We make automation components and sell them through dealers to builders of small assembly machines.
They need a horizontal single-axis robot: a motor-driven slider on a straight body, bolted to a machine bed.

1. Stroke 450 mm, payload 15 kg, horizontal use only. The payload's centre may lie 100 mm above the tool face and 100 mm to any side.
2. Top speed 1,800 mm/s, reached with full payload within the stroke. One full stroke every 4 s, all day.
3. Return to a taught position within ±0.02 mm.
4. At most 850 mm long including the bend of the leads at the end, 105 mm wide and 110 mm high to the tool face. Within that, shorter is better: customers set axes end to end. Mass at most 8.5 kg.
5. Customers' beds hold it from below with M6 screws at 100 mm pitch, six in each of two rows 54 mm apart, and with two 6 mm dowels 400 mm apart in one row.
6. Tool plates use four M6 screws on 60 x 82 mm, and two 6 mm dowels 82 mm apart.
7. It runs on our present controller, a separate box: 200 V three-phase for a 100 W motor, 2.7 A peak, resolver input at 7 V 10 kHz. Its ramps can be set. When mains fails it puts the motor's phases on resistors.
8. An emergency stop (category 1, IEC 60204-1) must end within the stroke. Loss of mains must not damage the axis. Exposed metal is earthed.
9. It works in a clean, dry shop behind a guard. A hand leaning on the casing with 200 N, from above or from the side, must not push it onto the moving slider.
10. Greasing without removing covers. Leads can be changed without opening the motor, and stand a pull of 80 N.
11. 1,500 a year. A middle-priced product: it must be economical to build, but precision comes before the last saving.

---

**What the stroke and speed demand**

Reaching 1.8 m/s at mid-stroke and stopping again takes 1.8²/0.45 = 7.2 m/s². The payload is 15 kg. Slider, guide block and nut add about 1.1 kg, and the turning parts act like a little over 1 kg more, so the drive sees about 17.5 kg. That needs 17.5 x 7.2 = 126 N at the slider. A full stroke lasts 0.5 s. Repeated every 4 s, the mean heating force is 126 x √(0.5/4) = 45 N.

**Screw or belt, and which lead**

A 100 W motor of this kind gives 0.32 N m rated and 0.95 N m peak. To turn 0.95 N m into 166 N, a belt needs a pulley of 5.7 mm radius, barely larger than the motor shaft. With a pulley of practical size it would need a reducer. A ball screw does it directly.

With a 30 mm lead the peak force is 0.95 x 2π/0.030 = 199 N, or 166 N after a sixth is lost in friction. Rated force is 56 N. Top speed is 3,600 rpm. A 20 mm lead would need 5,400 rpm. A 40 mm lead gives about 124 N and leaves no reserve.

The screw is 15 mm in diameter with a 12.6 mm root, on about 594 mm between supports. Its first whirling speed is k²/(2πL²) x d/4 x √(E/ρ): 6,800 rpm if the motor end holds it rigidly, 4,400 rpm if that end acts as a hinge. Both lie above 3,600. The usual limit, 80% of the lower, is 3,520, but top speed comes only at mid-stroke, where the nut holds the screw too. The nut's balls are selected for at most 0.01 mm of axial play, since all of that play appears at the tool.

**One rail under the screw**

Two rails would need two seats machined level and parallel. One 20 mm rail with four ball rows and a long flanged block takes the moments. In a hard stop at 166/17.5 = 9.5 m/s², the payload pulls with 143 N about 179 mm above the ball rows: 26 N m. Its weight 100 mm ahead adds 15 N m. The block's static ratings are estimated at 133 N m in pitch, 86 in yaw and 117 in roll, to be confirmed with the supplier. With the payload 100 mm to one side instead, 26, 14 and 15 N m together use about half of them.

**Getting the tool face out of a closed body**

A slider could come through one slot in the roof, under a steel sealing strip. In a clean shop that strip is only friction and a wearing part. Instead, the slider's deck leaves through a 16 mm slot on each side and ends in two wings. The tool face is at 101 mm, and the width over the wings is 94 mm. The top cover stays whole, carried only at its ends.

That makes it a long beam. Between its inner screws it spans 596.5 mm, and a T-shaped spine under its roof brings the section to about 4,600 mm⁴. A hand of 200 N bends it by FL³/48EI = 2.8 mm. On the cover's edge, 32 mm off centre, the hand also twists it: TL/4GJ with J of about 800 mm⁴ gives 0.046 rad, which lowers the skirt by 1.5 mm more. A gap of 3 mm would be 1.3 mm too small for that. So the deck passes 6 mm under the skirts, and a trough in it passes 6.5 mm under the spine.

**A short motor in line with the screw**

A motor beside the body would add 50 mm to an 80 mm body and break the width limit. In line, it costs length. Complete 100 W motors are usually 80 mm long or more. I build one from a frameless stator and rotor in a 50 mm square frame, 57 mm from flange to resolver lid. The rotor is 27 mm in diameter and 22 mm long; rated torque asks for T/(2πr²L) = 13 kPa in the air gap, which is moderate. A bought motor would also fit within 850 mm. I pay in assembly work for the shorter body.

The clamping coupling is rated 2.1 N m, 2.2 times the motor's peak. Its second screw is tightened last, through a window in the housing's roof, so no end load is locked in.

**Holding the screw straight**

At the motor end, a preloaded pair of 10 x 26 x 8 angular contact bearings takes all thrust. A steel retainer holds the outer rings, and a spacer and locknut clamp the inner ones. At the far end one deep groove bearing slides in its bore, so the screw can grow with heat.

Height comes from machining: the base's ledges lie within ±0.015 mm of the rail seat's height, and each bearing seat within ±0.01 mm of its block's foot. Sideways, the screw aligns itself at assembly. The nut's 32 mm body has 0.3 mm of play in the slider, and the far block's dowel slots let it move across the body but hardly along it.

**Stopping**

The controller's ramps are set to 7.2 m/s² at most. An emergency stop at peak force takes 1.8²/(2 x 9.5) = 170 mm, less than the ramp's 225 mm, so it ends within the stroke. When mains fails, the motor brakes on the resistors. I estimate 240 mm from full speed, slightly more than the ramp, so the slider can still touch an end buffer, from lower speeds with nearly 2 J. The urethane buffers, 5 mm beyond each end of the stroke, are meant for homing and a knock of 2 J: 17.5 kg at 0.48 m/s. Stopped in 2.5 mm, half their thickness, this peaks at 92 m/s² and, with the payload 143 mm above the screw, puts 197 N m on the guide in pitch, and 138 in yaw if the payload sits 100 mm to one side. A run into them at full speed is outside their duty.

**Materials and processes at 1,500 a year**

This volume pays for extrusion dies and simple moulds. Base, housing, slider, three covers and motor case are extruded in 6063-T6, then machined for seats, holes and clearances. The far block and motor shields are milled from 6061-T6 bar. Base, housing, slider, far block, motor case and motor shields are anodised before the last cut, which takes their seats, fitted bores and threads and leaves them bare. The end caps are moulded in flame-retardant ABS. Retainer, spacer and locknut are turned from free-cutting steel, and the motor shaft from 42CrMo4. Rail, screw, bearings, coupling, windings and resolver are bought.

**Leads and earth**

No cable follows the slider. Both leads leave at the motor end and unplug from the motor. A tie in a bay of the base holds the power lead. The resolver lead runs through a curved rubber boot, and a moulded arm on the resolver lid closes behind its plug. The earth core goes to the base, and a bond continues to the motor. A toothed washer under one screw of each cover bites through the anodising.

**Assembly and greasing**

The rail goes onto the base first. Screw, slider, housing and far block are put together on the bench and lowered on as a group. The nut is tightened with the slider at the motor end, and the far block with the slider at the far end. The nut is then eased and tightened again at the motor end. Leads, motor, caps and covers follow.

For greasing, the slider goes to the far end. A 6 x 60 mm nozzle then reaches the nipples of guide and nut through two 7 mm holes in cap and block.

**Check against the brief**

- Stroke: met, 450 mm plus 5 mm at each end.
- Payload and overhang: buffer knocks apart, about half of the estimated moment ratings; to be confirmed.
- Speed: force is sufficient, 126 N against 166 N. The motor must still give about 0.72 N m at 3,600 rpm, above the 3,000 rpm to which it is rated; to be tested.
- Duty: 45 N against 56 N rated; met by calculation, motor temperature to be tested. Life isn't shown: dynamic ratings of guide, screw and bearings are needed.
- Repeatability: if the controller reads the resolver to 14 bits, one count is 30/16,384 = 0.002 mm and play is at most 0.01 mm; to be tested once the screw's warming is known, as 3 K move the far end 0.02 mm.
- Size: met. 709 mm over the caps, about 770 of 850 mm with the leads' bend, 94 of 105 mm wide, 101 of 110 mm high.
- Mass: met, 7.7 of 8.5 kg.
- Bed and tool plate patterns: met, M6 at 100 x 54 and 60 x 82 mm, dowels at 400 and 82 mm.
- Controller: met; 2.7 A peak at 200 V, resolver 7 V 10 kHz.
- Emergency stop: 170 mm by calculation, if the motor gives its peak force from full speed; to be tested. Loss of mains: missed by the estimate above, 197 N m against 133 in pitch and 138 against 86 in yaw; the buffers must become longer and softer, then be tested.
- Earthing: provided for base, motor and side covers. The housing and the far block, through which the top cover is earthed, rely on their bolts and dowels, and the slider on its ball contacts; to be tested. Anodising and grease can interrupt these paths, so the seats where base, rail, guide block, slider, housing and far block meet are bare metal. Grease may still interrupt the slider's path as it runs, but no lead comes near enough to make the slider live. Still open: the buyer must accept this, or the slider needs an earthing brush.
- Hand from above: met by calculation. On the cover's edge it lowers the skirt by 2.8 + 1.5 = 4.3 mm of the 6 mm above the deck, and 1.7 mm is left for the give of the thin roof and its screws; to be tested. Hand from the side: to be tested, since the side covers' upper edges are free over most of their length; their bending is to be worked out first.
- Greasing: met if the next axis leaves the nozzle room, which the buyer must confirm. Lead change: met, but the power lead's tie is screwed down under the motor, which may have to come off first. Pull of 80 N: to be tested.
- Cost: not costed.

The weak spots are the buffers, too hard for a loss of mains, the motor built in-house, and an alignment that depends on the fitter following the tightening order.

design.py (build123d, millimetres) builds the pieces and their assembly, and ends with product, the parts list, where each made piece names the folder of its shop programs. Its other words: bodies: what moves as one, the first standing still; joins: how the copies of a body hold; joints: a tree, each at 0 in the pose drawn; stops: copies that meet at the end of a range; couples: gears, screws, belts and cables; cables: drawn only; order: each copy with the way it comes from, and how far; show: about six seconds of the product at work; stands: false if it is held, hung or bolted down; mounted: what a wall, door or bench holds; carries: the load of its use; yearly: how many are made in a year; spec: the ratings, loads, sizes and flows of such a product; drives: what moves each axis; tools: tool points with their payload; unit: two parts of one bought reducer or screw; tolerances: datums, sizes and fits that matter, by piece. Part 1 of 3:

FILE: design.py
"""Single-axis robot, 450 mm stroke: a 100 W servo motor turns a ball screw that drives a winged slider along one profile rail."""
import math

from build123d import *

# X runs from the outer face of the motor cap, Y lies across the body, Z rises from the bed.

# ---- Axis
LENGTH = 709
AXIS_Z = 58
STROKE, OVERTRAVEL, LEAD = 450, 5, 30
TRAVEL = STROKE + 2 * OVERTRAVEL
MOTOR_CAP_L, FAR_CAP_L = 14, 4
BODY_X, BODY_END = MOTOR_CAP_L, LENGTH - FAR_CAP_L
BODY_L = BODY_END - BODY_X

# ---- Holes and fits
PITCH = {2.5: 0.45, 3: 0.5, 4: 0.7, 5: 0.8, 6: 1}  # ISO metric coarse
CLEAR = {2.5: 2.9, 3: 3.4, 4: 4.5, 5: 5.5, 6: 6.6}  # ISO 273 medium
CAP_HEAD = {2.5: (4.5, 2), 3: (5.5, 2.5), 4: (7, 3), 5: (8.5, 4), 6: (10, 5)}  # ISO 4762: head, key
PAN_HEAD = {4: (8, 3.1)}  # ISO 7045: head, height
BUTTON_HEAD = {2.5: (4.7, 1.3, 1.5), 3: (5.7, 1.65, 2)}  # ISO 7380: head, height, key
MOUTH, EDGE, LEAD_IN = 0.25, 0.3, 0.5  # chamfers on small holes, on small seats and on large ones
DRILL_POINT, RUN_OUT = 140, 3  # a blind thread is drilled this many pitches deeper
BEARING_FIT, HUB_FIT = 0.005, -0.01  # shafts k5 and g6
SLIP = 0.02  # play of a seat that is pushed together or bonded
PLAY = 0.5  # left where sawn, extruded, moulded or stacked sizes meet

# ---- Barrel-shaped flank of covers and caps
WAIST_Y, WAIST_Z = 40, 56
LOWER_R, UPPER_R = 175, 86
STRIP_Y, STRIP_Z = 35, 14.5  # flat strip along the foot
COVER_T, TIP_R = 2, 0.5

# ---- Side covers
SIDE_X, SIDE_L = BODY_X + PLAY, BODY_L - 2 * PLAY
SIDE_BOTTOM, SIDE_TOP, SIDE_ROLL_R, LIP_Y = 2, 73, 6, 27
LIP_T = 3.5  # stiffens the free edge
SIDE_LINES_Z, LINE_R = (STRIP_Z, 39.5), 0.5
PAD_Y, PAD_H = 37, 10  # flat pad behind the upper screws
SPOT_Y, SPOT_D = 39.5, 9
UPPER_SCREW_Z, LOWER_SCREW_Z = 48, 9.5
CAP_SIDE_SCREW_X, CAP_TOP_SCREW_X, HOUSING_SCREW_X, FAR_SCREW_X = 20.5, 9.5, 101.5, 698
UPPER_SCREWS_X = (CAP_SIDE_SCREW_X, HOUSING_SCREW_X, FAR_SCREW_X)
LOWER_SCREWS_X = (CAP_SIDE_SCREW_X, FAR_SCREW_X)
COVER_THREAD = 8

# ---- Top cover
TOP_X = 3
TOP_L = BODY_END - PLAY - TOP_X
TOP_Y, TOP_Z, TOP_EDGE_R, SKIRT_Z = 32, 96.5, 3, 89
SKIRT_T = 5
SPINE_W, SPINE_T, SPINE_WEB, SPINE_Z = 24, 2.5, 3, 84.5  # a T under the roof: a hand of 200 N bends the cover 2.8 mm at most, and on its edge twists the skirt 1.5 mm further down
SPINE_X, SPINE_END = 113, 680  # it is milled away where the cover lies on cap and blocks
BAND_Y, CREST_Y, CREST_Z = 16, 18, 98  # sunk middle band between two crests
ROOF_Z = TOP_Z - COVER_T
TOP_SCREW_Y = 11
TOP_SCREWS_X = (CAP_TOP_SCREW_X, HOUSING_SCREW_X, FAR_SCREW_X)

# ---- Base
BASE_Y, BASE_H = STRIP_Y - COVER_T, 27
CHANNEL_Y, LEDGE_Z = 23, 14
RAIL_SEAT_Z, RAIL_SEAT_W = 10, 21
BAY_END, BAY_Y, BAY_Z, BAY_R = 59, 21, 8, 7  # lead bay under the motor
FIXING_Y, FIXING_DEPTH = 27, 12
FIXINGS_X = range(130, 631, 100)  # M6 to the bed
BED_DOWELS_X, BED_DOWEL_D, BED_DOWEL_DEPTH = (180, 580), 6, 8  # 6 H7

# ---- Size 20 profile rail and flanged block
RAIL_X, RAIL_L, RAIL_W, RAIL_H = 111, 570, 20, 15.5
RAIL_HOLES = range(15, RAIL_L, 60)
RAIL_CBORE_D, RAIL_CBORE = 9.5, 8.5
GUIDE_H, GUIDE_W, GUIDE_L, GUIDE_STEEL_L = 28, 59, 69, 48
GUIDE_BODY_W, GUIDE_FLANGE_T, GUIDE_GAP = 42, 9, 6
GUIDE_BOLTS = [(x, y) for x in (-16, 16) for y in (-24.5, 24.5)]

# ---- Slider
SLIDER_X, SLIDER_L = 622, 90
WING_Y, WING_W, WING_TOP, WING_BOTTOM = 47, 12, 101, 78.5
DECK_TOP, DECK_BOTTOM, DECK_STEP_Y = SKIRT_Z - 6, 75, 34
TROUGH_Y, TROUGH_Z = SPINE_W / 2 + 1, SPINE_Z - 6.5  # deck and trough pass under the top cover even while a hand leans on it
NECK_Y, FOOT_Y, FOOT_T, KEEL_H = 19, 32, 8, 3
FOOT_Z = RAIL_SEAT_Z + GUIDE_H
ACCESS_D = 10.5  # lets the guide bolts and their key through the deck
TOOL_Y, TOOL_PITCH, TOOL_THREAD = 41, 60, 12  # tool face: 4 x M6 on 60 x 82
TOOL_DOWEL_D, TOOL_DOWEL_DEPTH = 6, 10  # 6 H7
WING_HOLE_PITCH, WING_HOLE_Z, WING_THREAD = 48, 87.5, 6

# ---- Motor housing and far block
HOUSING_X, HOUSING_L = 63, 47
HOUSING_END = HOUSING_X + HOUSING_L
FAR_BLOCK_L = 22
FAR_BLOCK_X = BODY_END - FAR_BLOCK_L
CHEEK_Y, CHEEK_Z, BEAD_Y, BEAD_H = 29, SIDE_TOP + 1, 30.5, 1.2  # both close the slot with a cheek, which has a bead along its lower edge
BLOCK_Y, BLOCK_FOOT_Y, BLOCK_CORNER_R, BLOCK_ROOT_R = 25, 22.5, 2, 6.5
FAR_WAIST_Y, FAR_SHOULDER_Z = 21, 85.5
BLOCK_BOLT_Y, BLOCK_THREAD = 17.5, 10
HOUSING_BOLTS, HOUSING_DOWEL = (8, 39), 23.5  # from the motor face
FAR_BOLTS, FAR_DOWEL = (6,), 16.5  # from the buffer face
# Both stand on the base's ledges, on dowels that are reamed in one set-up with the rail's reference edge
BLOCK_BOLTS = [(start + x, s * BLOCK_BOLT_Y) for start, row in ((HOUSING_X, HOUSING_BOLTS), (FAR_BLOCK_X, FAR_BOLTS)) for x in row for s in (-1, 1)]
BLOCK_DOWELS = [(x, s * BLOCK_BOLT_Y) for x in (HOUSING_X + HOUSING_DOWEL, FAR_BLOCK_X + FAR_DOWEL) for s in (-1, 1)]
LEDGE_BAND, HEIGHT_BAND = 0.03, 0.02  # on the ledges, and on each block's bearing seat above its foot
FLANGE_ACCESS_D = 8  # lets the nut's flange bolts and their key through the far block
BLOCK_CBORE_D, BLOCK_CBORE = 9.5, 6
DOWEL_D, DOWEL_L, DOWEL_DEPTH = 4, 12, 7
DOWEL_SLOT_L = 5  # the housing's front dowel stands in a hole, and its rear one in a slot that points at it and takes up the error of their pitch
FAR_SLOT_W = DOWEL_D + 0.05  # the far block has a slot on both dowels: they take the buffer's knock, and let the screw centre the block sideways
CAVITY_D = 23  # round the coupling
WINDOW_X, WINDOW_W, WINDOW_R, WINDOW_Z = 14, 20, 4.5, 63  # over the coupling's screws

# ---- Ball screw 15 x 30 and its bearings
SCREW_D, SCREW_ROOT_D, STARTS, GROOVE_R = 15, 12.6, 6, 5
THREAD_X, THREAD_TURNS = 117, 19
THREAD_END = THREAD_X + THREAD_TURNS * LEAD
COLLAR_D, JOURNAL_D, STUB_D = 12.4, 10, 8
FIXED_D, FIXED_W = 26, 8  # bearing 7000, seat 26 H7
FIXED_END = HOUSING_END - 1
FIXED_X = FIXED_END - 2 * FIXED_W
FLOAT_D, FLOAT_W, FLOAT_X = 22, 6, 692  # bearing 6900, seat 22 H7
CIRCLIP_GROOVE_D, CIRCLIP_T, SCREW_END = 9.6, 1, 701  # DIN 471
NUT_D, NUT_L, NUT_CAP_L, NUT_SEAT_L = 32, 42, 7, 44
NUT_SEAT_D = NUT_D + 0.3  # a pilot; its play takes up the tolerances of guide and housing, so that the screw centres the nut
NUT_FLANGE_W, NUT_FLANGE_T, NUT_BOLT_PITCH, NUT_CBORE, NUT_THREAD = 40, 11, 30, 5, 8
NUT_X = SLIDER_X + SLIDER_L / 2
PASSAGE_D = 18  # the screw's way through the slider
SPACER_D, SPACER_BORE, SPACER_L = 14.5, 10.1, 1.5
LOCKNUT_D, LOCKNUT_L, LOCKNUT_FLATS, LOCKNUT_PITCH = 18, 6, 16, 1  # M10 x 1; six turns engage, against five in a DIN 981 KM 0
LOCKNUT_X = FIXED_X - SPACER_L - LOCKNUT_L
RECESS_D, RECESS_PLAY = 47, 0.05  # H7, bored in one set-up with the bearings' seat; the retainer's rim is a pilot in it
RETAINER_D, RETAINER_T, RETAINER_END = RECESS_D - RECESS_PLAY, 4.5, 112
RETAINER_X = RETAINER_END - RETAINER_T
RETAINER_SEAT_D, RETAINER_SEAT_L = FIXED_D + SLIP, FIXED_END - RETAINER_X  # slips over the outer ring that it nips; turned in one chucking with the rim
RECESS_X = RETAINER_X - PLAY  # the retainer never meets the recess's floor
RETAINER_PCD, RETAINER_CSK_D, RETAINER_THREAD = 36, 9, 9
BUFFER_D, BUFFER_T, BUFFER_BORE = 26, 5, 16
BUFFER_NECK_D, BUFFER_NECK_L, BARB_D, BARB_L, BARB_ROOM_D = 20, 1.5, 21.2, 1.2, 22
BUFFER_LIP = BUFFER_NECK_L - 0.2  # what the barb clips behind

# ---- Greasing: with the slider at the far end, a pointed nozzle of 6 x 60 passes far cap and far block to both nipples; no cover comes off
NIPPLE_D, NIPPLE_H, GREASE_HOLE_D = 6, 2, 7  # funnel nipples DIN 3405
GUIDE_NIPPLE_Z, NUT_NIPPLE_R = GUIDE_H - 6, 16.5
GREASE_Z = (RAIL_SEAT_Z + GUIDE_NIPPLE_Z, AXIS_Z + NUT_NIPPLE_R)

# ---- Servo motor, short and wide to fit between cap and housing: 50 mm flange, pilot 30, 2 x M4 on a 58 mm circle, shaft 8
MOTOR_W, MOTOR_CORNER_R, MOTOR_PCD, MOTOR_THREAD = 50, 3, 58, 9
PILOT_D, PILOT_L, PILOT_SEAT_L, PILOT_PLAY = 30, 2.5, 3, 0.01  # h7 in H7
PILOT_RECESS_D, PILOT_RECESS = 22, 1  # for the coupling's hub
FRONT_L, CASE_L, REAR_L = 10, 18, 14
FRONT_X = HOUSING_X - FRONT_L
CASE_X = FRONT_X - CASE_L
REAR_X = CASE_X - REAR_L
EAR_T, RELIEF_R = 5, 4  # two corners are relieved for the mounting screws
CORNER = MOTOR_PCD / 2 * math.cos(math.radians(45))
TIE_HOLES = [(-CORNER, -CORNER), (CORNER, CORNER)]
EAR_HOLES = [(-CORNER, CORNER), (CORNER, -CORNER)]
STATOR_D, STATOR_BORE, STATOR_SPIGOT = 46, 27.6, 2  # the stack stands out of the case and centres both shields
STATOR_L = CASE_L + 2 * STATOR_SPIGOT
STATOR_SEAT_D, STATOR_SEAT_L = STATOR_D + SLIP, STATOR_SPIGOT + PLAY  # the shields bear on the case, and leave the stack's ends free
CASE_BORE = STATOR_D - 0.07  # shrunk on at 150 C; still 0.03 tight when the motor has warmed by 70 K
STATOR_KEY_W, STATOR_KEY_L, STATOR_KEYSEAT, STATOR_KEYWAY, STATOR_KEY_TURN = 3, CASE_L - PLAY, 1.8, 1.4, 45  # DIN 6885 B, shut in by the shields
WINDING_D, WINDING_BORE, WINDING_L, WINDING_GAP = 40, 29.5, 3, 2  # the potted end windings keep this gap to the earthed shields
WINDING_ROOM_D, WINDING_ROOM_L = WINDING_D + 2 * WINDING_GAP, STATOR_SPIGOT + WINDING_L + WINDING_GAP
BEARING_BOSS_D, BEARING_BOSS_DEPTH = 24, 5  # stands on the room's floor, inside the winding
ROTOR_D, ROTOR_BORE, ROTOR_L = 27, 12, STATOR_L  # rated torque takes 13 kPa in the air gap, and about 17 W in the copper
ROTOR_X = CASE_X - STATOR_SPIGOT
KEY_W, KEY_L, KEYSEAT, KEYWAY = 4, 12, 2.5, 1.8  # DIN 6885 A
KEY_X = ROTOR_X + ROTOR_L / 2
MOTOR_BEARING_D, MOTOR_BEARING_W, SHIELD_BORE = 19, 5, 16  # bearing 6800, seat 19 H7
FRONT_BEARING_X = FRONT_X + BEARING_BOSS_DEPTH
REAR_BEARING_X = CASE_X - BEARING_BOSS_DEPTH - MOTOR_BEARING_W
WAVE_T = 0.7
CUP_D, CUP_L, RESOLVER_SEAT_L = 37, 13, 13.5
CUP_X = REAR_X - CUP_L
RESOLVER_D, RESOLVER_L, RESOLVER_ROTOR_D, RESOLVER_BORE = 26, 8, 14, 6  # size 10
RESOLVER_END = CUP_X + RESOLVER_SEAT_L
RESOLVER_X = RESOLVER_END - RESOLVER_L
LID_T, LID_RIM_T, LID_RIM_L, LID_PCD, LID_THREAD = 2, 1.5, 2, 31, 5.5
LID_HOLES = [(0, -LID_PCD / 2), (0, LID_PCD / 2)]
SHAFT_X, SHAFT_COLLAR_D, SHAFT_COLLAR_L = RESOLVER_X, 15, 2
NOTCH_W = 8  # in the front shield's joint face, for the motor's socket
COUPLING_X, COUPLING_D, COUPLING_L, HUB_L, HUB_SCREW_Y, HUB_SEAT = 65, 20, 20, 7.5, 6.5, 3  # it stops on the motor shaft's shoulder
SHAFT_END = COUPLING_X + HUB_L
SCREW_X = COUPLING_X + COUPLING_L - HUB_L

# ---- End caps
CAP_PROUD, CAP_BOTTOM, CAP_CORNER_R = 0.5, 1, 3
CAP_WALL, CAP_ROOT_R, DRAFT = 2.5, 0.7, 1
CAP_DRAFT, CAP_EDGE_R = 3, 1.5
CHIN_X, CHIN_Z, CHIN_ANGLE = 10, 19.5, 18  # the motor cap overhangs its foot plate
VENTS_Z, VENT_H = (42, 46, 50, 54), 1.4
TAB_T, TAB_H, TAB_END = 4.4, 18, 26  # takes the side cover's screw
INSERT_HOLE_D, INSERT_L = 5.6, 4  # for heat-set inserts M4 that measure 6.3 over the knurl
BOSS_W, BOSS_Z, BOSS_END, BOSS_SLOT = 11, 88, 15, 1.2  # leave 2 mm round the knurl
FOOT_SCREW_Y, FOOT_SCREW_Z, CAP_THREAD = 26, 5, 7.5
FAR_CAP_HOLLOW, FAR_CAP_RECESS_D, FAR_CAP_RECESS, CAP_BOSS_D, RIB_T = 1.8, 6.4, 1.8, 10, 1.2
FAR_CAP_SCREWS = [(y, z) for y in (-18, 18) for z in (32, 83)]
FAR_CAP_SPIGOT_L = 2

# ---- Leads
LEAD_D, CORE_D = 7, 1.3
BOOT_ROOT_D, BOOT_TIP_D, BOOT_WALL = 24, 11, 2
BOOT_STRAIGHT, BOOT_BEND_R, BOOT_BEND, BOOT_DROOP = 25, 22, 70, 28  # it turns the resolver lead to the rear
BOOT_NECK_D, BOOT_THROAT_D, BOOT_FLANGE_T = 21, 17, 2.5
MOTOR_SOCKET, RESOLVER_SOCKET = (8, 15, 14), (7, 11, 12)  # height, width, length; both leads unplug from the motor
SOCKET_WALL, MATE_L, PLUG_L, PIN_PITCH, PLUG_RELIEF_L = 1, 7, 8, 4.2, 10
CATCH_AT, CATCH_H, LATCH_W, LATCH_T = 4, 0.6, 4, 0.8
PANEL_W, PANEL_FLANGE = 14, 1  # the resolver's socket clips into the lid
CATCH_NOTCH_U, CATCH_NOTCH_W = RESOLVER_SOCKET[0] / 2 + CATCH_H + 0.2, LATCH_W + 1  # a notch in the lid's window lets the socket's catch through; its flange covers the notch
MOTOR_MOUTH = Vector(FRONT_X + WINDING_ROOM_L - MOTOR_SOCKET[2], 0, AXIS_Z - MOTOR_W / 2 - MOTOR_SOCKET[0] / 2)
RESOLVER_MOUTH_X = CUP_X + PANEL_FLANGE - RESOLVER_SOCKET[2]
KEEPER_W, KEEPER_T, KEEPER_BARB, KEEPER_RAMP, KEEPER_PLAY = 12, 2, 0.8, 3, 0.1  # an arm on the lid closes behind the resolver's plug and takes a pull on the lead
KEEPER_L = CUP_X - LID_T - RESOLVER_MOUTH_X + PLUG_L + KEEPER_PLAY
KEEPER_U, KEEPER_DRAFT, KEEPER_TAPER = RESOLVER_SOCKET[0] / 2 + 0.1, 0.5, 3  # it stands at the edge of the socket's window
KEEPER_R = 7.2  # its back corners leave the boot's flange room to button in
POWER_Y, POWER_Z = -16, 12.5
GROMMET_D, GROMMET_HOLE_D, GROMMET_LIP = 13, 10, 1.2
LEAD_SLOT_W = 8  # lets the cap come off the power lead
CLAMP_X, CLAMP_REACH, CLAMP_T, CLAMP_W = 21, 14, 1, 4.6
CLAMP_Y = POWER_Y + CLAMP_REACH
EARTH_X, BOND_X, EARTH_Y = 57, 33, MOTOR_W / 2 + 4.5  # earth core and motor bond, on the base's rear wall; their screws pass the motor
MOTOR_EARTH_X, MOTOR_EARTH_Z = REAR_X + 3.5, AXIS_Z - 10  # on the rear shield
EARTH_THREAD, LUG_T, LUG_L, LOCK_WASHER_T = 8, 0.8, 12, 0.5
SLEEVE_L, SLEEVE_D, SLEEVE_AT, SLEEVE_TURN = 45, 13, (2, 158), 29
POWER_PLUG, POWER_PLUG_AT, POWER_PLUG_TURN = (18, 11, 12), (43, 181), 45
SIGNAL_PLUG, SIGNAL_PLUG_AT, SIGNAL_PLUG_TURN = (17, 12, 7), (55, 203), 22
EXCITER_PLUG, EXCITER_PLUG_AT, EXCITER_PLUG_TURN = (17, 9.5, 7), (47.5, 215), 36  # three ways against the signal plug's four

LOW = (Align.CENTER, Align.CENTER, Align.MIN)
HIGH = (Align.CENTER, Align.CENTER, Align.MAX)
UP, DOWN, LEFT, RIGHT, FRONT, BACK = (0, 0, 1), (0, 0, -1), (-1, 0, 0), (1, 0, 0), (0, -1, 0), (0, 1, 0)
SIDES = (-1, 1)


# ---------------------------------------------------------------- shared features
def facing(point, normal):
    """A place on a face, with its z along the face's normal."""
    return Plane(point, z_dir=normal).location


def on_axis(x, way=1):
    """A place on the screw's axis, with its z along it."""
    return Location((x, 0, AXIS_Z), (0, 90 * way, 0))


def outline(corners):
    """A closed outline through corners (u, v) or (u, v, radius)."""
    with BuildSketch() as sketch:
        with BuildLine():
            Polyline([c[:2] for c in corners], close=True)
        make_face()
        for u, v, radius in (c for c in corners if len(c) == 3):
            fillet(sketch.vertices().sort_by_distance((u, v, 0))[0], radius)
    return sketch.sketch


def both_sides(half):
    return half + [(-c[0], *c[1:]) for c in reversed(half)]


def turned(profile):
    """A solid of revolution about z from corners (r, z)."""
    with BuildPart() as part:
        revolve(Plane.XZ * outline(profile), Axis.Z)
    return part.part


def stepped(steps, start, edge):
    """The profile of a shaft from steps (diameter, end), each outer corner chamfered by edge."""
    points, before = [(0, start)], 0
    for (d, end), (after, _) in zip(steps, [*steps[1:], (0, 0)]):
        r = d / 2
        points += [(r - edge, start), (r, start + edge)] if d - before > 3 * edge else [(r, start)]
        points += [(r, end - edge), (r - edge, end)] if d - after > 3 * edge else [(r, end)]
        start, before = end, d
    return points + [(0, start)]


def point_length(d):
    return d / 2 / math.tan(math.radians(DRILL_POINT / 2))


def tapped(places, d, depth):
    """Blind threads, with the tap drill running on below them."""
    core, deep = d - PITCH[d], depth + RUN_OUT * PITCH[d]
    tool = turned([(0, 0), (d / 2 + MOUTH, 0), (d / 2, -MOUTH), (d / 2, -depth), (core / 2, -depth), (core / 2, -deep), (0, -deep - point_length(core))])
    with Locations(*places):
        add(tool, mode=Mode.SUBTRACT)


def reamed(places, d, depth):
    """Blind dowel holes, drilled 0.2 under and 1 deeper."""
    core = d - 0.2
    tool = turned([(0, 0), (d / 2 + MOUTH, 0), (d / 2, -MOUTH), (d / 2, -depth), (core / 2, -depth), (core / 2, -depth - 1), (0, -depth - 1 - point_length(core))])
    with Locations(*places):
        add(tool, mode=Mode.SUBTRACT)


def bored(places, d, depth, mouth=0.0):
    """Flat-bottomed or through holes, with a chamfer at the mouth."""
    rim = [(d / 2 + mouth, 0), (d / 2, -mouth)] if mouth else [(d / 2, 0)]
    tool = turned([(0, 0), *rim, (d / 2, -depth), (0, -depth)])
    with Locations(*places):
        add(tool, mode=Mode.SUBTRACT)


def lean(depth, angle=DRAFT):
    return depth * math.tan(math.radians(angle))


def flank(z, out=0.0):
    """The point (y, z) of the barrel-shaped flank at height z, or of a flank that stands further out."""
    radius = UPPER_R if z > WAIST_Z else LOWER_R
    return WAIST_Y - radius + math.sqrt((radius + out) ** 2 - (z - WAIST_Z) ** 2), z


def flank_arcs(low, high, out=0.0):
    """The flank's two arcs, from the point low to height high."""
    waist = flank(WAIST_Z, out)
    TangentArc(waist, low, tangent=(0, -1))
    TangentArc(waist, flank(high, out), tangent=(0, 1))


# ---------------------------------------------------------------- frame
def base_section(stock=0.0):
    """The channel; the rail seat's near wall is the reference edge. With stock: as it is extruded."""
    half = [(BASE_Y, -stock, TIP_R), (BASE_Y, BASE_H, 1.5), (CHANNEL_Y, BASE_H, 1.5), (CHANNEL_Y, LEDGE_Z + stock)]
    near, far = -RAIL_W / 2 + stock, RAIL_SEAT_W - RAIL_W / 2 - stock
    seat = [(far, LEDGE_Z + stock), (far, RAIL_SEAT_Z + stock), (near, RAIL_SEAT_Z + stock), (near, LEDGE_Z + stock)]
    return outline(half + seat + both_sides(half)[len(half):])


def make_base():
    with BuildPart() as base:
        extrude(Plane.YZ * base_section(), BODY_L, dir=RIGHT)
        with BuildSketch(Plane.XY.offset(BAY_Z)):
            RectangleRounded(2 * (BAY_END - BODY_X), 2 * BAY_Y, BAY_R)
        extrude(amount=BASE_H, mode=Mode.SUBTRACT)
        bored([(RAIL_X + x - BODY_X, 0, RAIL_SEAT_Z) for x in RAIL_HOLES], 5, RAIL_SEAT_Z, MOUTH)
        bored([(CLAMP_X - BODY_X, CLAMP_Y, BAY_Z)], 4, BAY_Z, MOUTH)
        tapped([(x - BODY_X, EARTH_Y, BASE_H) for x in (EARTH_X, BOND_X)], 4, EARTH_THREAD)
        reamed([(x - BODY_X, y, LEDGE_Z) for x, y in BLOCK_DOWELS], DOWEL_D, DOWEL_DEPTH)
        bolts = [facing((x - BODY_X, y, 0), DOWN) for x, y in BLOCK_BOLTS]
        bored(bolts, CLEAR[5], LEDGE_Z)
        bored(bolts, BLOCK_CBORE_D, BLOCK_CBORE)
        tapped([facing((x - BODY_X, s * FIXING_Y, 0), DOWN) for x in FIXINGS_X for s in SIDES], 6, FIXING_DEPTH)
        reamed([facing((x - BODY_X, -FIXING_Y, 0), DOWN) for x in BED_DOWELS_X], BED_DOWEL_D, BED_DOWEL_DEPTH)
        tapped([facing((x - BODY_X, s * BASE_Y, LOWER_SCREW_Z), (0, s, 0)) for x in LOWER_SCREWS_X for s in SIDES], 4, COVER_THREAD)
        tapped([facing((0, s * FOOT_SCREW_Y, FOOT_SCREW_Z), LEFT) for s in SIDES], 3, CAP_THREAD)
    return base.part


def block_foot(stock=0.0):
    """Housing and far block stand in the base's channel."""
    return [(BLOCK_FOOT_Y - 1 - stock, LEDGE_Z - stock), (BLOCK_FOOT_Y, LEDGE_Z + 1)]


def block_lug(below, above):
    """The lug for a side cover, between flanks that lie so far from the middle."""
    low, high = UPPER_SCREW_Z - PAD_H / 2 - 1, UPPER_SCREW_Z + PAD_H / 2 + 1
    return [(below, low, BLOCK_ROOT_R), (PAD_Y, low, BLOCK_CORNER_R), (PAD_Y, high, BLOCK_CORNER_R), (above, high, BLOCK_ROOT_R)]


def block_bead():
    return [(BEAD_Y, CHEEK_Z, TIP_R), (BEAD_Y, CHEEK_Z + BEAD_H, TIP_R)]


def housing_section(stock=0.0):
    """Above the base's walls it widens to the motor's flange; the top cover lies on its roof."""
    flare = [(BLOCK_FOOT_Y, BASE_H + 1, BLOCK_CORNER_R), (BLOCK_Y, BASE_H + 1 + BLOCK_Y - BLOCK_FOOT_Y, BLOCK_CORNER_R)]
    cheek = [(BLOCK_Y, CHEEK_Z, 1), *block_bead(), (CHEEK_Y, CHEEK_Z + BEAD_H + 1, TIP_R), (CHEEK_Y, SKIRT_Z - PLAY, TIP_R), (BLOCK_Y, SKIRT_Z - PLAY, 1)]
    return outline(both_sides([*block_foot(stock), *flare, *block_lug(BLOCK_Y, BLOCK_Y), *cheek, (BLOCK_Y, ROOF_Z, BLOCK_CORNER_R)]))


def far_block_section():
    """Like the housing's, with inside corners that an end mill leaves."""
    cheek = [(FAR_WAIST_Y, CHEEK_Z, BLOCK_ROOT_R), *block_bead(), (CHEEK_Y, CHEEK_Z + BEAD_H + 2.5, BLOCK_ROOT_R), (CHEEK_Y, FAR_SHOULDER_Z, 1)]
    return outline(both_sides([*block_foot(), *block_lug(BLOCK_FOOT_Y, FAR_WAIST_Y), *cheek, (FAR_WAIST_Y, ROOF_Z, BLOCK_CORNER_R)]))


def dowel_slot(width):
    """Along y, below z = 0; it is milled out from a hole that is drilled as for a reamer."""
    core, deep = DOWEL_D - 0.2, DOWEL_DEPTH + 1
    with BuildPart() as slot:
        with BuildSketch():
            SlotOverall(DOWEL_SLOT_L, width, rotation=90)
        extrude(amount=-DOWEL_DEPTH)
        with BuildSketch():
            SlotOverall(DOWEL_SLOT_L + 2 * MOUTH, width + 2 * MOUTH, rotation=90)
        extrude(amount=-MOUTH, taper=45)
        add(turned([(0, 0), (core / 2, 0), (core / 2, -deep), (0, -deep - point_length(core))]))
    return slot.part


def foot_holes(bolts, dowel, floats=False):
    tapped([facing((x, s * BLOCK_BOLT_Y, LEDGE_Z), DOWN) for x in bolts for s in SIDES], 5, BLOCK_THREAD)
    front, rear = (Plane((dowel, s * BLOCK_BOLT_Y, LEDGE_Z), x_dir=RIGHT, z_dir=DOWN).location for s in SIDES)
    if not floats:
        reamed([front], DOWEL_D, DOWEL_DEPTH)
    slot = dowel_slot(FAR_SLOT_W if floats else DOWEL_D)
    with Locations([front, rear] if floats else [rear]):
        add(slot, mode=Mode.SUBTRACT)


def cover_holes(x):
    tapped([(x, s * TOP_SCREW_Y, ROOF_Z) for s in SIDES], 4, COVER_THREAD)
    tapped([facing((x, s * PAD_Y, UPPER_SCREW_Z), (0, s, 0)) for s in SIDES], 4, COVER_THREAD)


def retainer_holes():
    return [tuple(p.position)[:2] for p in PolarLocations(RETAINER_PCD / 2, 4, 45).local_locations]


def make_motor_housing():
    with BuildPart() as housing:
        extrude(Plane.YZ * housing_section(), HOUSING_L, dir=RIGHT)
        bored([on_axis(HOUSING_L)], CAVITY_D, HOUSING_L)
        bored([on_axis(HOUSING_L)], RECESS_D, HOUSING_END - RECESS_X, EDGE)
        floor = on_axis(RECESS_X - HOUSING_X)
        bored([floor], FIXED_D, RECESS_X - FIXED_X, LEAD_IN)
        bored([on_axis(0, -1)], PILOT_D, PILOT_SEAT_L, LEAD_IN)
        with BuildSketch(Plane.XY.offset(WINDOW_Z)):
            with Locations((WINDOW_X, 0)):
                RectangleRounded(WINDOW_W, WINDOW_W, WINDOW_R)
        extrude(amount=ROOF_Z - WINDOW_Z, mode=Mode.SUBTRACT)
        tapped([facing((0, v, AXIS_Z - u), LEFT) for u, v in EAR_HOLES], 4, MOTOR_THREAD)
        tapped([floor * Pos(p) for p in retainer_holes()], 4, RETAINER_THREAD)
        foot_holes(HOUSING_BOLTS, HOUSING_DOWEL)
        cover_holes(HOUSING_SCREW_X - HOUSING_X)
    return housing.part


def make_far_block():
    with BuildPart() as block:
        extrude(Plane.YZ * far_block_section(), FAR_BLOCK_L, dir=RIGHT)
        bored([on_axis(0, -1)], BUFFER_NECK_D, BUFFER_LIP, EDGE)
        bored([on_axis(FAR_BLOCK_L)], FLOAT_D, FAR_BLOCK_L - BUFFER_LIP, LEAD_IN)
        bored([on_axis(FAR_BLOCK_L) * Pos(p) for p in nut_holes()], FLANGE_ACCESS_D, FAR_BLOCK_L)
        bored([facing((FAR_BLOCK_L, 0, z), RIGHT) for z in GREASE_Z], GREASE_HOLE_D, FAR_BLOCK_L)
        tapped([facing((FAR_BLOCK_L, y, z), RIGHT) for y, z in FAR_CAP_SCREWS], 3, CAP_THREAD)
        foot_holes(FAR_BOLTS, FAR_DOWEL, floats=True)
        cover_holes(FAR_SCREW_X - FAR_BLOCK_X)
    return block.part


# ---------------------------------------------------------------- slider
def slider_section(stock=0.0):
    """Foot, neck, wings, and a deck with a trough for the cover's spine; a keel under the foot bears on the guide block's datum side."""
    foot_top, step = FOOT_Z + FOOT_T, WING_BOTTOM - DECK_BOTTOM
    half = [(FOOT_Y, foot_top, 1), (NECK_Y, foot_top, 0.4), (NECK_Y, DECK_BOTTOM, 3), (DECK_STEP_Y, DECK_BOTTOM, 2), (DECK_STEP_Y + step, WING_BOTTOM, 2),
            (WING_Y, WING_BOTTOM, TIP_R), (WING_Y, WING_TOP + stock), (WING_Y - WING_W, WING_TOP + stock), (WING_Y - WING_W, DECK_TOP, 2),
            (TROUGH_Y + DECK_TOP - TROUGH_Z, DECK_TOP, 1), (TROUGH_Y, TROUGH_Z, 2)]
    keel = [(-FOOT_Y, FOOT_Z - KEEL_H, 1), (-GUIDE_W / 2 + stock, FOOT_Z - KEEL_H), (-GUIDE_W / 2 + stock, FOOT_Z - stock), (FOOT_Y, FOOT_Z - stock)]
    return outline(both_sides(half) + keel)


def nut_holes():
    return [(a * NUT_BOLT_PITCH / 2, b * NUT_BOLT_PITCH / 2) for a in SIDES for b in SIDES]


def make_slider():
    with BuildPart() as slider:
        extrude(Plane.YZ * slider_section(), SLIDER_L / 2, both=True)
        chamfer(slider.edges().group_by(Axis.Z)[-1], EDGE)
        bored([on_axis(SLIDER_L / 2)], NUT_SEAT_D, NUT_SEAT_L, LEAD_IN)
        bored([on_axis(-SLIDER_L / 2, -1)], PASSAGE_D, SLIDER_L, LEAD_IN)
        tapped([on_axis(SLIDER_L / 2) * Pos(p) for p in nut_holes()], 4, NUT_THREAD)
        bored([(x, y, DECK_TOP) for x, y in GUIDE_BOLTS], ACCESS_D, DECK_TOP - AXIS_Z)
        bored([(x, y, FOOT_Z + FOOT_T) for x, y in GUIDE_BOLTS], CLEAR[6], FOOT_T)
        tapped([(a * TOOL_PITCH / 2, s * TOOL_Y, WING_TOP) for a in SIDES for s in SIDES], 6, TOOL_THREAD)
        reamed([(0, s * TOOL_Y, WING_TOP) for s in SIDES], TOOL_DOWEL_D, TOOL_DOWEL_DEPTH)
        tapped([facing((a * WING_HOLE_PITCH / 2, s * WING_Y, WING_HOLE_Z), (0, s, 0)) for a in SIDES for s in SIDES], 4, WING_THREAD)
    return slider.part


# ---------------------------------------------------------------- covers
def top_cover_section():
    shift, foot = COVER_T / 3, SPINE_Z + SPINE_T  # shift keeps the wall even on the slope
    spine = [(SPINE_W / 2, SPINE_Z, TIP_R), (SPINE_W / 2, foot, TIP_R), (SPINE_WEB / 2, foot, 1), (SPINE_WEB / 2, ROOF_Z, 1)]
    right = [(BAND_Y + shift, ROOF_Z, 1), (CREST_Y + shift, CREST_Z - COVER_T, 1), (TOP_Y - SKIRT_T, ROOF_Z + PLAY, COVER_T), (TOP_Y - SKIRT_T, SKIRT_Z, TIP_R),
             (TOP_Y, SKIRT_Z, TIP_R), (TOP_Y, TOP_Z, TOP_EDGE_R), (CREST_Y, CREST_Z, 1), (BAND_Y, TOP_Z, 1)]
    return outline(both_sides(spine + right))


def make_top_cover():
    with BuildPart() as cover:
        extrude(Plane.YZ * top_cover_section(), TOP_L, dir=RIGHT)
        for x, side in ((SPINE_X, Align.MAX), (SPINE_END, Align.MIN)):
            with Locations((x - TOP_X, 0, ROOF_Z)):
                Box(TOP_L, 2 * BAND_Y, ROOF_Z - SPINE_Z, align=(side, Align.CENTER, Align.MAX), mode=Mode.SUBTRACT)
        bored([(x - TOP_X, s * TOP_SCREW_Y, TOP_Z) for x in TOP_SCREWS_X for s in SIDES], CLEAR[4], COVER_T)
    return cover.part


def side_cover_section(side):
    """A flat foot strip, the barrel flank, and a lip that rolls in under the slider."""
    inner_y, inner_top = STRIP_Y - COVER_T, SIDE_TOP - LIP_T
    with BuildSketch() as section:
        with BuildLine():
            Polyline((inner_y, STRIP_Z), (inner_y, SIDE_BOTTOM), (STRIP_Y, SIDE_BOTTOM), (STRIP_Y, STRIP_Z))
            flank_arcs((STRIP_Y, STRIP_Z), SIDE_TOP)
            Polyline(flank(SIDE_TOP), (LIP_Y, SIDE_TOP), (LIP_Y, inner_top), flank(inner_top, -COVER_T))
            flank_arcs((inner_y, STRIP_Z), inner_top, -COVER_T)
        make_face()
        fillet(section.vertices().sort_by_distance(flank(SIDE_TOP))[0], SIDE_ROLL_R)
        fillet(section.vertices().sort_by_distance(flank(inner_top, -COVER_T))[0], SIDE_ROLL_R - COVER_T)
        fillet(section.vertices().group_by(Axis.X)[0] + section.vertices().group_by(Axis.Y)[0], TIP_R)
        add(outline([(PAD_Y, UPPER_SCREW_Z - PAD_H / 2), (PAD_Y + 1.5, UPPER_SCREW_Z - PAD_H / 2 - 1.5), (PAD_Y + 1.5, UPPER_SCREW_Z + PAD_H / 2 + 1.5), (PAD_Y, UPPER_SCREW_Z + PAD_H / 2)]))
        with Locations([flank(z, 0.1) for z in SIDE_LINES_Z]):
            Circle(LINE_R, mode=Mode.SUBTRACT)
        if side < 0:
            mirror(about=Plane.YZ, mode=Mode.REPLACE)
    return section.sketch


def make_rear_side_cover():
    with BuildPart() as cover:
        extrude(Plane.YZ * side_cover_section(1), SIDE_L, dir=RIGHT)
        upper = [facing((x - SIDE_X, WAIST_Y, UPPER_SCREW_Z), BACK) for x in UPPER_SCREWS_X]
        bored(upper, SPOT_D, WAIST_Y - SPOT_Y)
        bored(upper, CLEAR[4], WAIST_Y - PAD_Y)
        bored([facing((x - SIDE_X, STRIP_Y, LOWER_SCREW_Z), BACK) for x in LOWER_SCREWS_X], CLEAR[4], COVER_T)
    return cover.part


def make_front_side_cover():
    with BuildPart() as cover:
        mirror(make_rear_side_cover(), about=Plane.XZ)
    return cover.part


# ---------------------------------------------------------------- end caps
def cap_outline(out):
    """The caps follow the covers and bridge the slot; out is how far they stand beyond them."""
    bottom, shoulder = CAP_BOTTOM + CAP_PROUD - out, flank(TOP_Z + out, out)
    with BuildSketch() as sketch:
        with BuildLine():
            Polyline((0, bottom), (STRIP_Y + out, bottom), (STRIP_Y + out, STRIP_Z))
            flank_arcs((STRIP_Y + out, STRIP_Z), shoulder[1], out)
            Polyline(shoulder, (CREST_Y, CREST_Z + out), (0, CREST_Z + out), (0, bottom))
        make_face()
        for corner in (shoulder, (STRIP_Y + out, bottom)):
            fillet(sketch.vertices().sort_by_distance(corner)[0], CAP_CORNER_R + CAP_PROUD + out)
        mirror(about=Plane.YZ)
    return sketch.sketch


def cap_shell(rim_x, face_x, out):
    """The drafted body of a cap, or of its hollow, from the rim to the closed face."""
    with BuildPart() as shell:
        loft([Plane.YZ.offset(rim_x) * cap_outline(out), Plane.YZ.offset(face_x) * cap_outline(out - lean(abs(rim_x - face_x), CAP_DRAFT))], ruled=True)
    return shell.part


def chin(wall=0.0):
    """What is left out under the motor cap's overhang."""
    x, z = CHIN_X + wall, CHIN_Z + 0.75 * wall
    with BuildPart() as notch:
        extrude(Plane.XZ * outline([(-1, -1), (x, -1), (x, z, 0.4 + wall), (-1, z + lean(x + 1, CHIN_ANGLE))]), WING_Y, both=True)
    return notch.part


def motor_cap_skin():
    with BuildPart() as skin:
        add(cap_shell(MOTOR_CAP_L, 0, CAP_PROUD))
        fillet(skin.edges().group_by(Axis.X)[0], CAP_EDGE_R)
        add(chin(), mode=Mode.SUBTRACT)
    return skin.part


def cap_rebate(top=WING_TOP):
    """The top cover's bed on the motor cap, with the holes for its inserts."""
    inner, back = TOP_Y - SKIRT_T - PLAY, TOP_X - PLAY
    bed = outline(both_sides([(inner - 0.3, ROOF_Z, 1.5), (inner, SKIRT_Z - PLAY), (STRIP_Y, SKIRT_Z - PLAY), (STRIP_Y, top)]))
    with BuildPart() as rebate:
        extrude(Plane.YZ * bed, MOTOR_CAP_L, dir=RIGHT)
        split(bisect_by=Plane((back, 0, SKIRT_Z), z_dir=(1, 0, lean(1))))
        with Locations([(CAP_TOP_SCREW_X, s * TOP_SCREW_Y, ROOF_Z) for s in SIDES]):
            Cylinder(INSERT_HOLE_D / 2, ROOF_Z - BOSS_Z + 1, align=HIGH)
        with BuildSketch(Plane.XY.offset(ROOF_Z)):  # cored out between boss and end wall
            with Locations([(TOP_X + BOSS_SLOT / 2, s * TOP_SCREW_Y) for s in SIDES]):
                RectangleRounded(BOSS_SLOT, BOSS_W - 2, 0.4)
        extrude(amount=BOSS_Z + 2 - ROOF_Z, taper=DRAFT)
    return rebate.part


def cap_tab(side):
    """A rib behind the vents that runs on under the side cover."""
    with BuildPart() as tab:
        for x, less in ((CAP_WALL, 0), (TAB_END, lean(TAB_END - CAP_WALL))):
            with BuildSketch(Plane.YZ.offset(x)):
                with Locations((side * (PAD_Y - (TAB_T - less) / 2), UPPER_SCREW_Z)):
                    Rectangle(TAB_T - less, TAB_H - 2 * less)
        loft(ruled=True)
    return tab.part


def cap_boss(side):
    """The end of a boss that runs on under the top cover."""
    with BuildPart() as boss:
        with BuildSketch(Plane.YZ.offset(MOTOR_CAP_L)):
            with Locations((side * TOP_SCREW_Y, (BOSS_Z + ROOF_Z) / 2)):
                RectangleRounded(BOSS_W - 0.4, ROOF_Z - BOSS_Z - 0.4, 1)
        extrude(amount=BOSS_END - MOTOR_CAP_L, taper=DRAFT)
    return boss.part


def cap_vents(side):
    """Four slits through wall and rib, and the hole for the tab's insert."""
    depth = WAIST_Y + 1 - (PAD_Y - TAB_T - 0.5)
    with BuildPart() as vents:
        with BuildSketch(Plane((0, side * (WAIST_Y + 1), 0), x_dir=RIGHT, z_dir=(0, -side, 0))):
            with Locations([((TOP_X + MOTOR_CAP_L) / 2, side * z) for z in VENTS_Z]):
                Rectangle(MOTOR_CAP_L - TOP_X + 0.6, VENT_H)
        extrude(amount=depth, taper=DRAFT)
        with Locations(facing((CAP_SIDE_SCREW_X, side * (WAIST_Y + 1), UPPER_SCREW_Z), (0, side, 0))):
            Cylinder(INSERT_HOLE_D / 2, depth, align=HIGH)
    return vents.part


def motor_cap_room():
    """The hollow of the motor cap, less its bosses."""
    roof, ledge, inner = ROOF_Z - CAP_WALL, SKIRT_Z - PLAY - CAP_WALL, TOP_Y - SKIRT_T - PLAY - CAP_WALL
    depth = MOTOR_CAP_L - CAP_WALL
    with BuildPart() as room:
        add(cap_shell(MOTOR_CAP_L, CAP_WALL, CAP_PROUD - CAP_WALL))
        fillet(room.edges().group_by(Axis.X)[0], CAP_ROOT_R)
        add(chin(CAP_WALL), mode=Mode.SUBTRACT)
        ceilings = []
        for x, more in ((MOTOR_CAP_L, 0), (CAP_WALL, lean(depth))):
            a, b = TOP_SCREW_Y - BOSS_W / 2 - more, TOP_SCREW_Y + BOSS_W / 2 + more
            half = [(a, roof - more, 0.6), (a, BOSS_Z - more, 1), (b, BOSS_Z - more, 1), (b, roof - more, 0.6), (inner - more, roof - more, 1), (inner - more, ledge - more, 1),
                    (WAIST_Y, ledge - more), (WAIST_Y, WING_TOP)]
            ceilings.append(Plane.YZ.offset(x) * outline(both_sides(half)))
        loft(ceilings, ruled=True, mode=Mode.SUBTRACT)
        with BuildSketch(Plane.YZ.offset(CAP_WALL)):
            with Locations([(s * PAD_Y, UPPER_SCREW_Z) for s in SIDES]):
                Rectangle(2 * TAB_T, TAB_H)
        extrude(amount=depth, taper=DRAFT, mode=Mode.SUBTRACT)
        with BuildSketch(Plane.YZ.offset(CHIN_X)):
            with Locations([(s * FOOT_SCREW_Y, FOOT_SCREW_Z) for s in SIDES]):
                Circle(3.5)
        extrude(amount=MOTOR_CAP_L - CHIN_X, taper=DRAFT, mode=Mode.SUBTRACT)
    return room.part


def motor_cap_holes():
    """Place, diameter and depth of the holes for the boot, the grommet and two screws into the base."""
    screws = [(facing((CHIN_X, s * FOOT_SCREW_Y, FOOT_SCREW_Z), LEFT), CLEAR[3], MOTOR_CAP_L - CHIN_X) for s in SIDES]
    return [(on_axis(0, -1), BOOT_NECK_D, CAP_WALL), (facing((CHIN_X, POWER_Y, POWER_Z), LEFT), GROMMET_HOLE_D, CAP_WALL), *screws]


def lead_slot():
    """Opens the grommet's hole to the cap's lower edge."""
    with BuildPart() as slot:
        with BuildSketch(Plane.YZ.offset(CHIN_X)):
            with Locations((POWER_Y, POWER_Z / 2)):
                Rectangle(LEAD_SLOT_W, POWER_Z)
        extrude(amount=MOTOR_CAP_L - CHIN_X, taper=-DRAFT)
    return slot.part


def make_motor_cap():
    with BuildPart() as cap:
        add(motor_cap_skin())
        add(motor_cap_room(), mode=Mode.SUBTRACT)
        add(cap_rebate(), mode=Mode.SUBTRACT)
        for side in SIDES:
            add([cap_tab(side), cap_boss(side)])
            add(cap_vents(side), mode=Mode.SUBTRACT)
        for place, d, depth in motor_cap_holes():
            bored([place], d, depth)
        add(lead_slot(), mode=Mode.SUBTRACT)
    return cap.part


def far_cap_skin():
    with BuildPart() as skin:
        add(cap_shell(0, FAR_CAP_L, CAP_PROUD))
        fillet(skin.edges().group_by(Axis.X)[-1], CAP_EDGE_R)
    return skin.part


def far_cap_room():
    """The hollow of the far cap, less the ribs and bosses that bear on the far block."""
    with BuildPart() as room:
        add(cap_shell(0, FAR_CAP_HOLLOW, CAP_PROUD - CAP_WALL))
        fillet(room.edges().group_by(Axis.X)[-1], CAP_ROOT_R)
        with BuildSketch(Plane.YZ):
            with Locations(FAR_CAP_SCREWS):
                Circle(CAP_BOSS_D / 2)
                Rectangle(2 * WING_TOP, RIB_T)
                Rectangle(RIB_T, 2 * WING_TOP)
        extrude(amount=FAR_CAP_HOLLOW, mode=Mode.SUBTRACT)
    return room.part


def far_cap_spigot():
    """A ring that centres the cap in the bearing bore."""
    r, tip = FLOAT_D / 2 - 0.15, -FAR_CAP_SPIGOT_L
    return on_axis(0) * turned([(r - 1.6, FAR_CAP_HOLLOW), (r - 1.4, tip), (r - 0.5, tip), (r - 0.05, tip + LEAD_IN), (r + 0.05, FAR_CAP_HOLLOW)])


def make_far_cap():
    with BuildPart() as cap:
        add(far_cap_skin())
        add(far_cap_room(), mode=Mode.SUBTRACT)
        add(far_cap_spigot())
        screws = [facing((FAR_CAP_L, y, z), RIGHT) for y, z in FAR_CAP_SCREWS]
        bored(screws, FAR_CAP_RECESS_D, FAR_CAP_RECESS)
        bored(screws, CLEAR[3], FAR_CAP_L)
        bored([facing((FAR_CAP_L, 0, z), RIGHT) for z in GREASE_Z], GREASE_HOLE_D, FAR_CAP_L)
    return cap.part


# ---------------------------------------------------------------- boot and buffers
def boot_path():
    """The middle line of the boot: out of the cap along -X, then round toward +Y."""
    with BuildLine() as path:
        Line((0, 0), (-BOOT_STRAIGHT, 0))
        JernArc((-BOOT_STRAIGHT, 0), (-1, 0), BOOT_BEND_R, -BOOT_BEND)
    return path.wire()


def boot_horn(root_d, tip_d):
    path, count = boot_path(), 10
    with BuildPart() as horn:
        for k in range(count + 1):
            with BuildSketch(Plane(path @ (k / count), x_dir=UP, z_dir=path % (k / count))):
                Circle((root_d + (tip_d - root_d) * k / count) / 2)
        loft()
    return horn.part

def boot_bore():
    with BuildPart() as bore:
        add(boot_horn(BOOT_THROAT_D + BOOT_WALL, LEAD_D))
        with Locations(facing((0, 0, 0), RIGHT)):
            Cylinder(BOOT_THROAT_D / 2, CAP_WALL + BOOT_FLANGE_T, align=LOW)
    return bore.part


def boot_skin():
    back = CAP_WALL + BOOT_FLANGE_T
    with BuildPart() as boot:
        add(boot_horn(BOOT_ROOT_D, BOOT_TIP_D))
        with Locations(facing((0, 0, 0), RIGHT)):  # groove and flange that button into the cap
            add(turned([(0, 0), (BOOT_NECK_D / 2, 0), (BOOT_NECK_D / 2, CAP_WALL), (BOOT_ROOT_D / 2, CAP_WALL), (BOOT_ROOT_D / 2, CAP_WALL + 1), (BOOT_NECK_D / 2 - 0.3, back), (0, back)]))
    return boot.part


def make_boot():
    with BuildPart() as boot:
        add(boot_skin())
        add(boot_bore(), mode=Mode.SUBTRACT)
    return boot.part


def make_buffer():
    """z = 0 is the face that it sits on; the barb clips in behind a lip."""
    bore, neck, tail = BUFFER_BORE / 2, BUFFER_NECK_D / 2, -BUFFER_NECK_L - BARB_L
    with BuildPart() as buffer:
        revolve(Plane.XZ * outline([(bore, tail), (neck - 0.3, tail), (BARB_D / 2, -BUFFER_NECK_L - 0.4), (BARB_D / 2, -BUFFER_NECK_L), (neck, -BUFFER_NECK_L), (neck, 0),
                                    (BUFFER_D / 2, 0), (BUFFER_D / 2 - lean(BUFFER_T), BUFFER_T, 0.8), (bore + lean(BUFFER_T - tail), BUFFER_T, 0.5)]), Axis.Z)
    return buffer.part


# ---------------------------------------------------------------- screw support
def make_retainer():
    """z = 0 faces the housing; the floor of the first step bears on the outer ring."""
    inside = facing((0, 0, 0), DOWN)
    with BuildPart() as retainer:
        Cylinder(RETAINER_D / 2, RETAINER_T, align=LOW)
        chamfer(retainer.edges().filter_by(GeomType.CIRCLE), EDGE)
        bored([(0, 0, RETAINER_T)], BUFFER_NECK_D, RETAINER_T, EDGE)
        bored([inside], RETAINER_SEAT_D, RETAINER_SEAT_L, EDGE)
        bored([inside], BARB_ROOM_D, RETAINER_T - BUFFER_LIP)
        bored([(u, v, RETAINER_T) for u, v in retainer_holes()], CLEAR[4], RETAINER_T, (RETAINER_CSK_D - CLEAR[4]) / 2)
    return retainer.part


def make_spacer():
    with BuildPart() as spacer:
        Cylinder(SPACER_D / 2, SPACER_L, align=LOW)
        Hole(SPACER_BORE / 2)
    return spacer.part


def make_locknut():
    with BuildPart() as nut:
        Cylinder(LOCKNUT_D / 2, LOCKNUT_L, align=LOW)
        chamfer(nut.edges().filter_by(GeomType.CIRCLE), EDGE)
        Box(LOCKNUT_D + 1, LOCKNUT_FLATS, LOCKNUT_L, align=LOW, mode=Mode.INTERSECT)
        Hole(JOURNAL_D / 2)
        bored([facing((-LOCKNUT_D / 2, 0, LOCKNUT_L / 2), LEFT)], 3, LOCKNUT_D / 2)
    return nut.part


# ---------------------------------------------------------------- motor
def motor_section(relieved=True):
    """A square; two opposite corners are cut back for the mounting screws and their key."""
    half, inner = MOTOR_W / 2, CORNER - RELIEF_R
    relief = [(inner, -half, TIP_R), (inner, -inner, RELIEF_R), (half, -inner, TIP_R)] if relieved else [(half, -half, MOTOR_CORNER_R)]
    side = [*relief, (half, half, MOTOR_CORNER_R)]
    return outline(side + [(-u, -v, r) for u, v, r in side])


def case_keyway():
    """It comes from the die, so it is wider than its key."""
    with BuildSketch() as keyway:
        Rectangle(STATOR_D / 2 + STATOR_KEYWAY, STATOR_KEY_W + 0.2, rotation=STATOR_KEY_TURN, align=(Align.MIN, Align.CENTER))
    return keyway.sketch


def make_motor_case():
    with BuildPart() as case:
        extrude(motor_section(), CASE_L, dir=UP)
        bored([(0, 0, CASE_L)], CASE_BORE, CASE_L, LEAD_IN)
        extrude(case_keyway(), CASE_L, dir=UP, mode=Mode.SUBTRACT)
        bored([(u, v, CASE_L) for u, v in TIE_HOLES], CLEAR[3], CASE_L)
    return case.part


def shield_room(face, bearing_seat):
    """What both shields have behind their joint face: the stator's seat, the winding's room, and a boss with the bearing's seat."""
    boss, wall = BEARING_BOSS_D / 2, WINDING_ROOM_D / 2
    room = turned([(0, 0), (wall, 0), (wall, -WINDING_ROOM_L), (boss, -WINDING_ROOM_L), (boss, -BEARING_BOSS_DEPTH), (0, -BEARING_BOSS_DEPTH)])
    with Locations(face):
        add(room, mode=Mode.SUBTRACT)
    bored([face], STATOR_SEAT_D, STATOR_SEAT_L, EDGE)
    bored([face * Pos(0, 0, -BEARING_BOSS_DEPTH)], MOTOR_BEARING_D, bearing_seat, EDGE)


def make_front_shield():
    """z = 0 lies on the case."""
    with BuildPart() as shield:
        extrude(motor_section(), FRONT_L - EAR_T, dir=UP)
        extrude(Plane.XY.offset(FRONT_L - EAR_T) * motor_section(relieved=False), EAR_T, dir=UP)
        with Locations((0, 0, FRONT_L)):
            Cylinder((PILOT_D - PILOT_PLAY) / 2, PILOT_L, align=LOW)
        chamfer(shield.edges().group_by(Axis.Z)[-1], LEAD_IN)
        shield_room(facing((0, 0, 0), DOWN), MOTOR_BEARING_W)
        bored([(0, 0, FRONT_L + PILOT_L)], PILOT_RECESS_D, PILOT_RECESS)
        Hole(SHIELD_BORE / 2)
        bored([(u, v, FRONT_L) for u, v in TIE_HOLES], 3, FRONT_L, MOUTH)
        bored([(u, v, FRONT_L) for u, v in EAR_HOLES], CLEAR[4], EAR_T)
        with Locations((WINDING_D / 2, 0, 0)):
            Box(MOTOR_W / 2, NOTCH_W, WINDING_ROOM_L, align=(Align.MIN, Align.CENTER, Align.MIN), mode=Mode.SUBTRACT)
    return shield.part


def make_rear_shield():
    """z = 0 is the mouth of the resolver's cup; a set screw locks the resolver's stator once it is phased."""
    top = CUP_L + REAR_L
    with BuildPart() as shield:
        Cylinder(CUP_D / 2, CUP_L, align=LOW)
        extrude(Plane.XY.offset(CUP_L) * motor_section(), REAR_L, dir=UP)
        shield_room(Pos(0, 0, top), MOTOR_BEARING_W + WAVE_T)
        bored([facing((0, 0, 0), DOWN)], RESOLVER_D, RESOLVER_SEAT_L, EDGE)
        Hole(SHIELD_BORE / 2)
        bored([(u, v, top) for u, v in TIE_HOLES], CLEAR[3], REAR_L)
        tapped([facing((u, v, 0), DOWN) for u, v in LID_HOLES], 2.5, LID_THREAD)
        bored([facing((-CUP_D / 2, 0, RESOLVER_SEAT_L - RESOLVER_L / 2), LEFT)], 3, CUP_D / 2)
        tapped([facing((AXIS_Z - MOTOR_EARTH_Z, MOTOR_W / 2, MOTOR_EARTH_X - CUP_X), BACK)], 4, EARTH_THREAD)
    return shield.part


def socket_window():
    with BuildSketch() as window:
        RectangleRounded(RESOLVER_SOCKET[0] + 0.2, PANEL_W + 0.2, 0.3)
        RectangleRounded(CATCH_NOTCH_U, CATCH_NOTCH_W, 0.3, align=(Align.MAX, Align.CENTER))
    return window.sketch


def keeper_notch():
    """Room for the plug's strain relief between the keeper's barbs."""
    r, depth = LEAD_D / 2 + 0.7, KEEPER_RAMP + PLAY
    return Pos(0, 0, PLAY - LID_T - KEEPER_L) * turned([(0, 0), (r, 0), (r + lean(depth, KEEPER_TAPER), -depth), (0, -depth)])


def plug_keeper():
    """A tapered arm with a ramp, and a barb on each side of the lead."""
    length, back, barb = KEEPER_L + KEEPER_RAMP, KEEPER_U + KEEPER_T, RESOLVER_SOCKET[0] / 2 - 0.3 - KEEPER_BARB
    root, hook, tip = -LID_T, -LID_T - KEEPER_L, -LID_T - length
    side = [(KEEPER_U, 0), (KEEPER_U, root), (KEEPER_U - lean(KEEPER_L, KEEPER_DRAFT), hook), (barb, hook), (barb, hook - 0.5), (KEEPER_U, tip),
            (back - lean(length, KEEPER_DRAFT), tip, TIP_R), (back, root, 1), (back + 2, root), (back + 2, 0)]
    plan = outline(both_sides([(KEEPER_W / 2, 0), (KEEPER_W / 2, root), (KEEPER_W / 2 - lean(length, KEEPER_TAPER), tip)]))
    room, notch = turned([(0, 0), (KEEPER_R, 0), (KEEPER_R - lean(-tip), tip), (0, tip)]), keeper_notch()
    with BuildPart() as keeper:
        extrude(Plane.XZ * outline(side), KEEPER_W / 2, both=True)
        extrude(Plane.YZ * plan, CUP_D / 2, both=True, mode=Mode.INTERSECT)
        add(room, mode=Mode.INTERSECT)
        add(notch, mode=Mode.SUBTRACT)
    return keeper.part


def make_resolver_lid():
    """z = 0 lies on the cup; the rim centres it in the resolver's seat."""
    rim = RESOLVER_D / 2 - 0.1
    with BuildPart() as lid:
        revolve(Plane.XZ * outline([(0, -LID_T), (CUP_D / 2 - 0.1, -LID_T, 0.3), (CUP_D / 2, 0), (rim, 0, 0.4), (rim - 0.1, LID_RIM_L, 0.3),
                                    (rim - LID_RIM_T + 0.1, LID_RIM_L), (rim - LID_RIM_T, 0, 0.5), (0, 0)]), Axis.Z)
        extrude(socket_window(), LID_T, dir=DOWN, mode=Mode.SUBTRACT)
        add(plug_keeper())
        bored([(u, v, 0) for u, v in LID_HOLES], CLEAR[2.5], LID_T)
    return lid.part
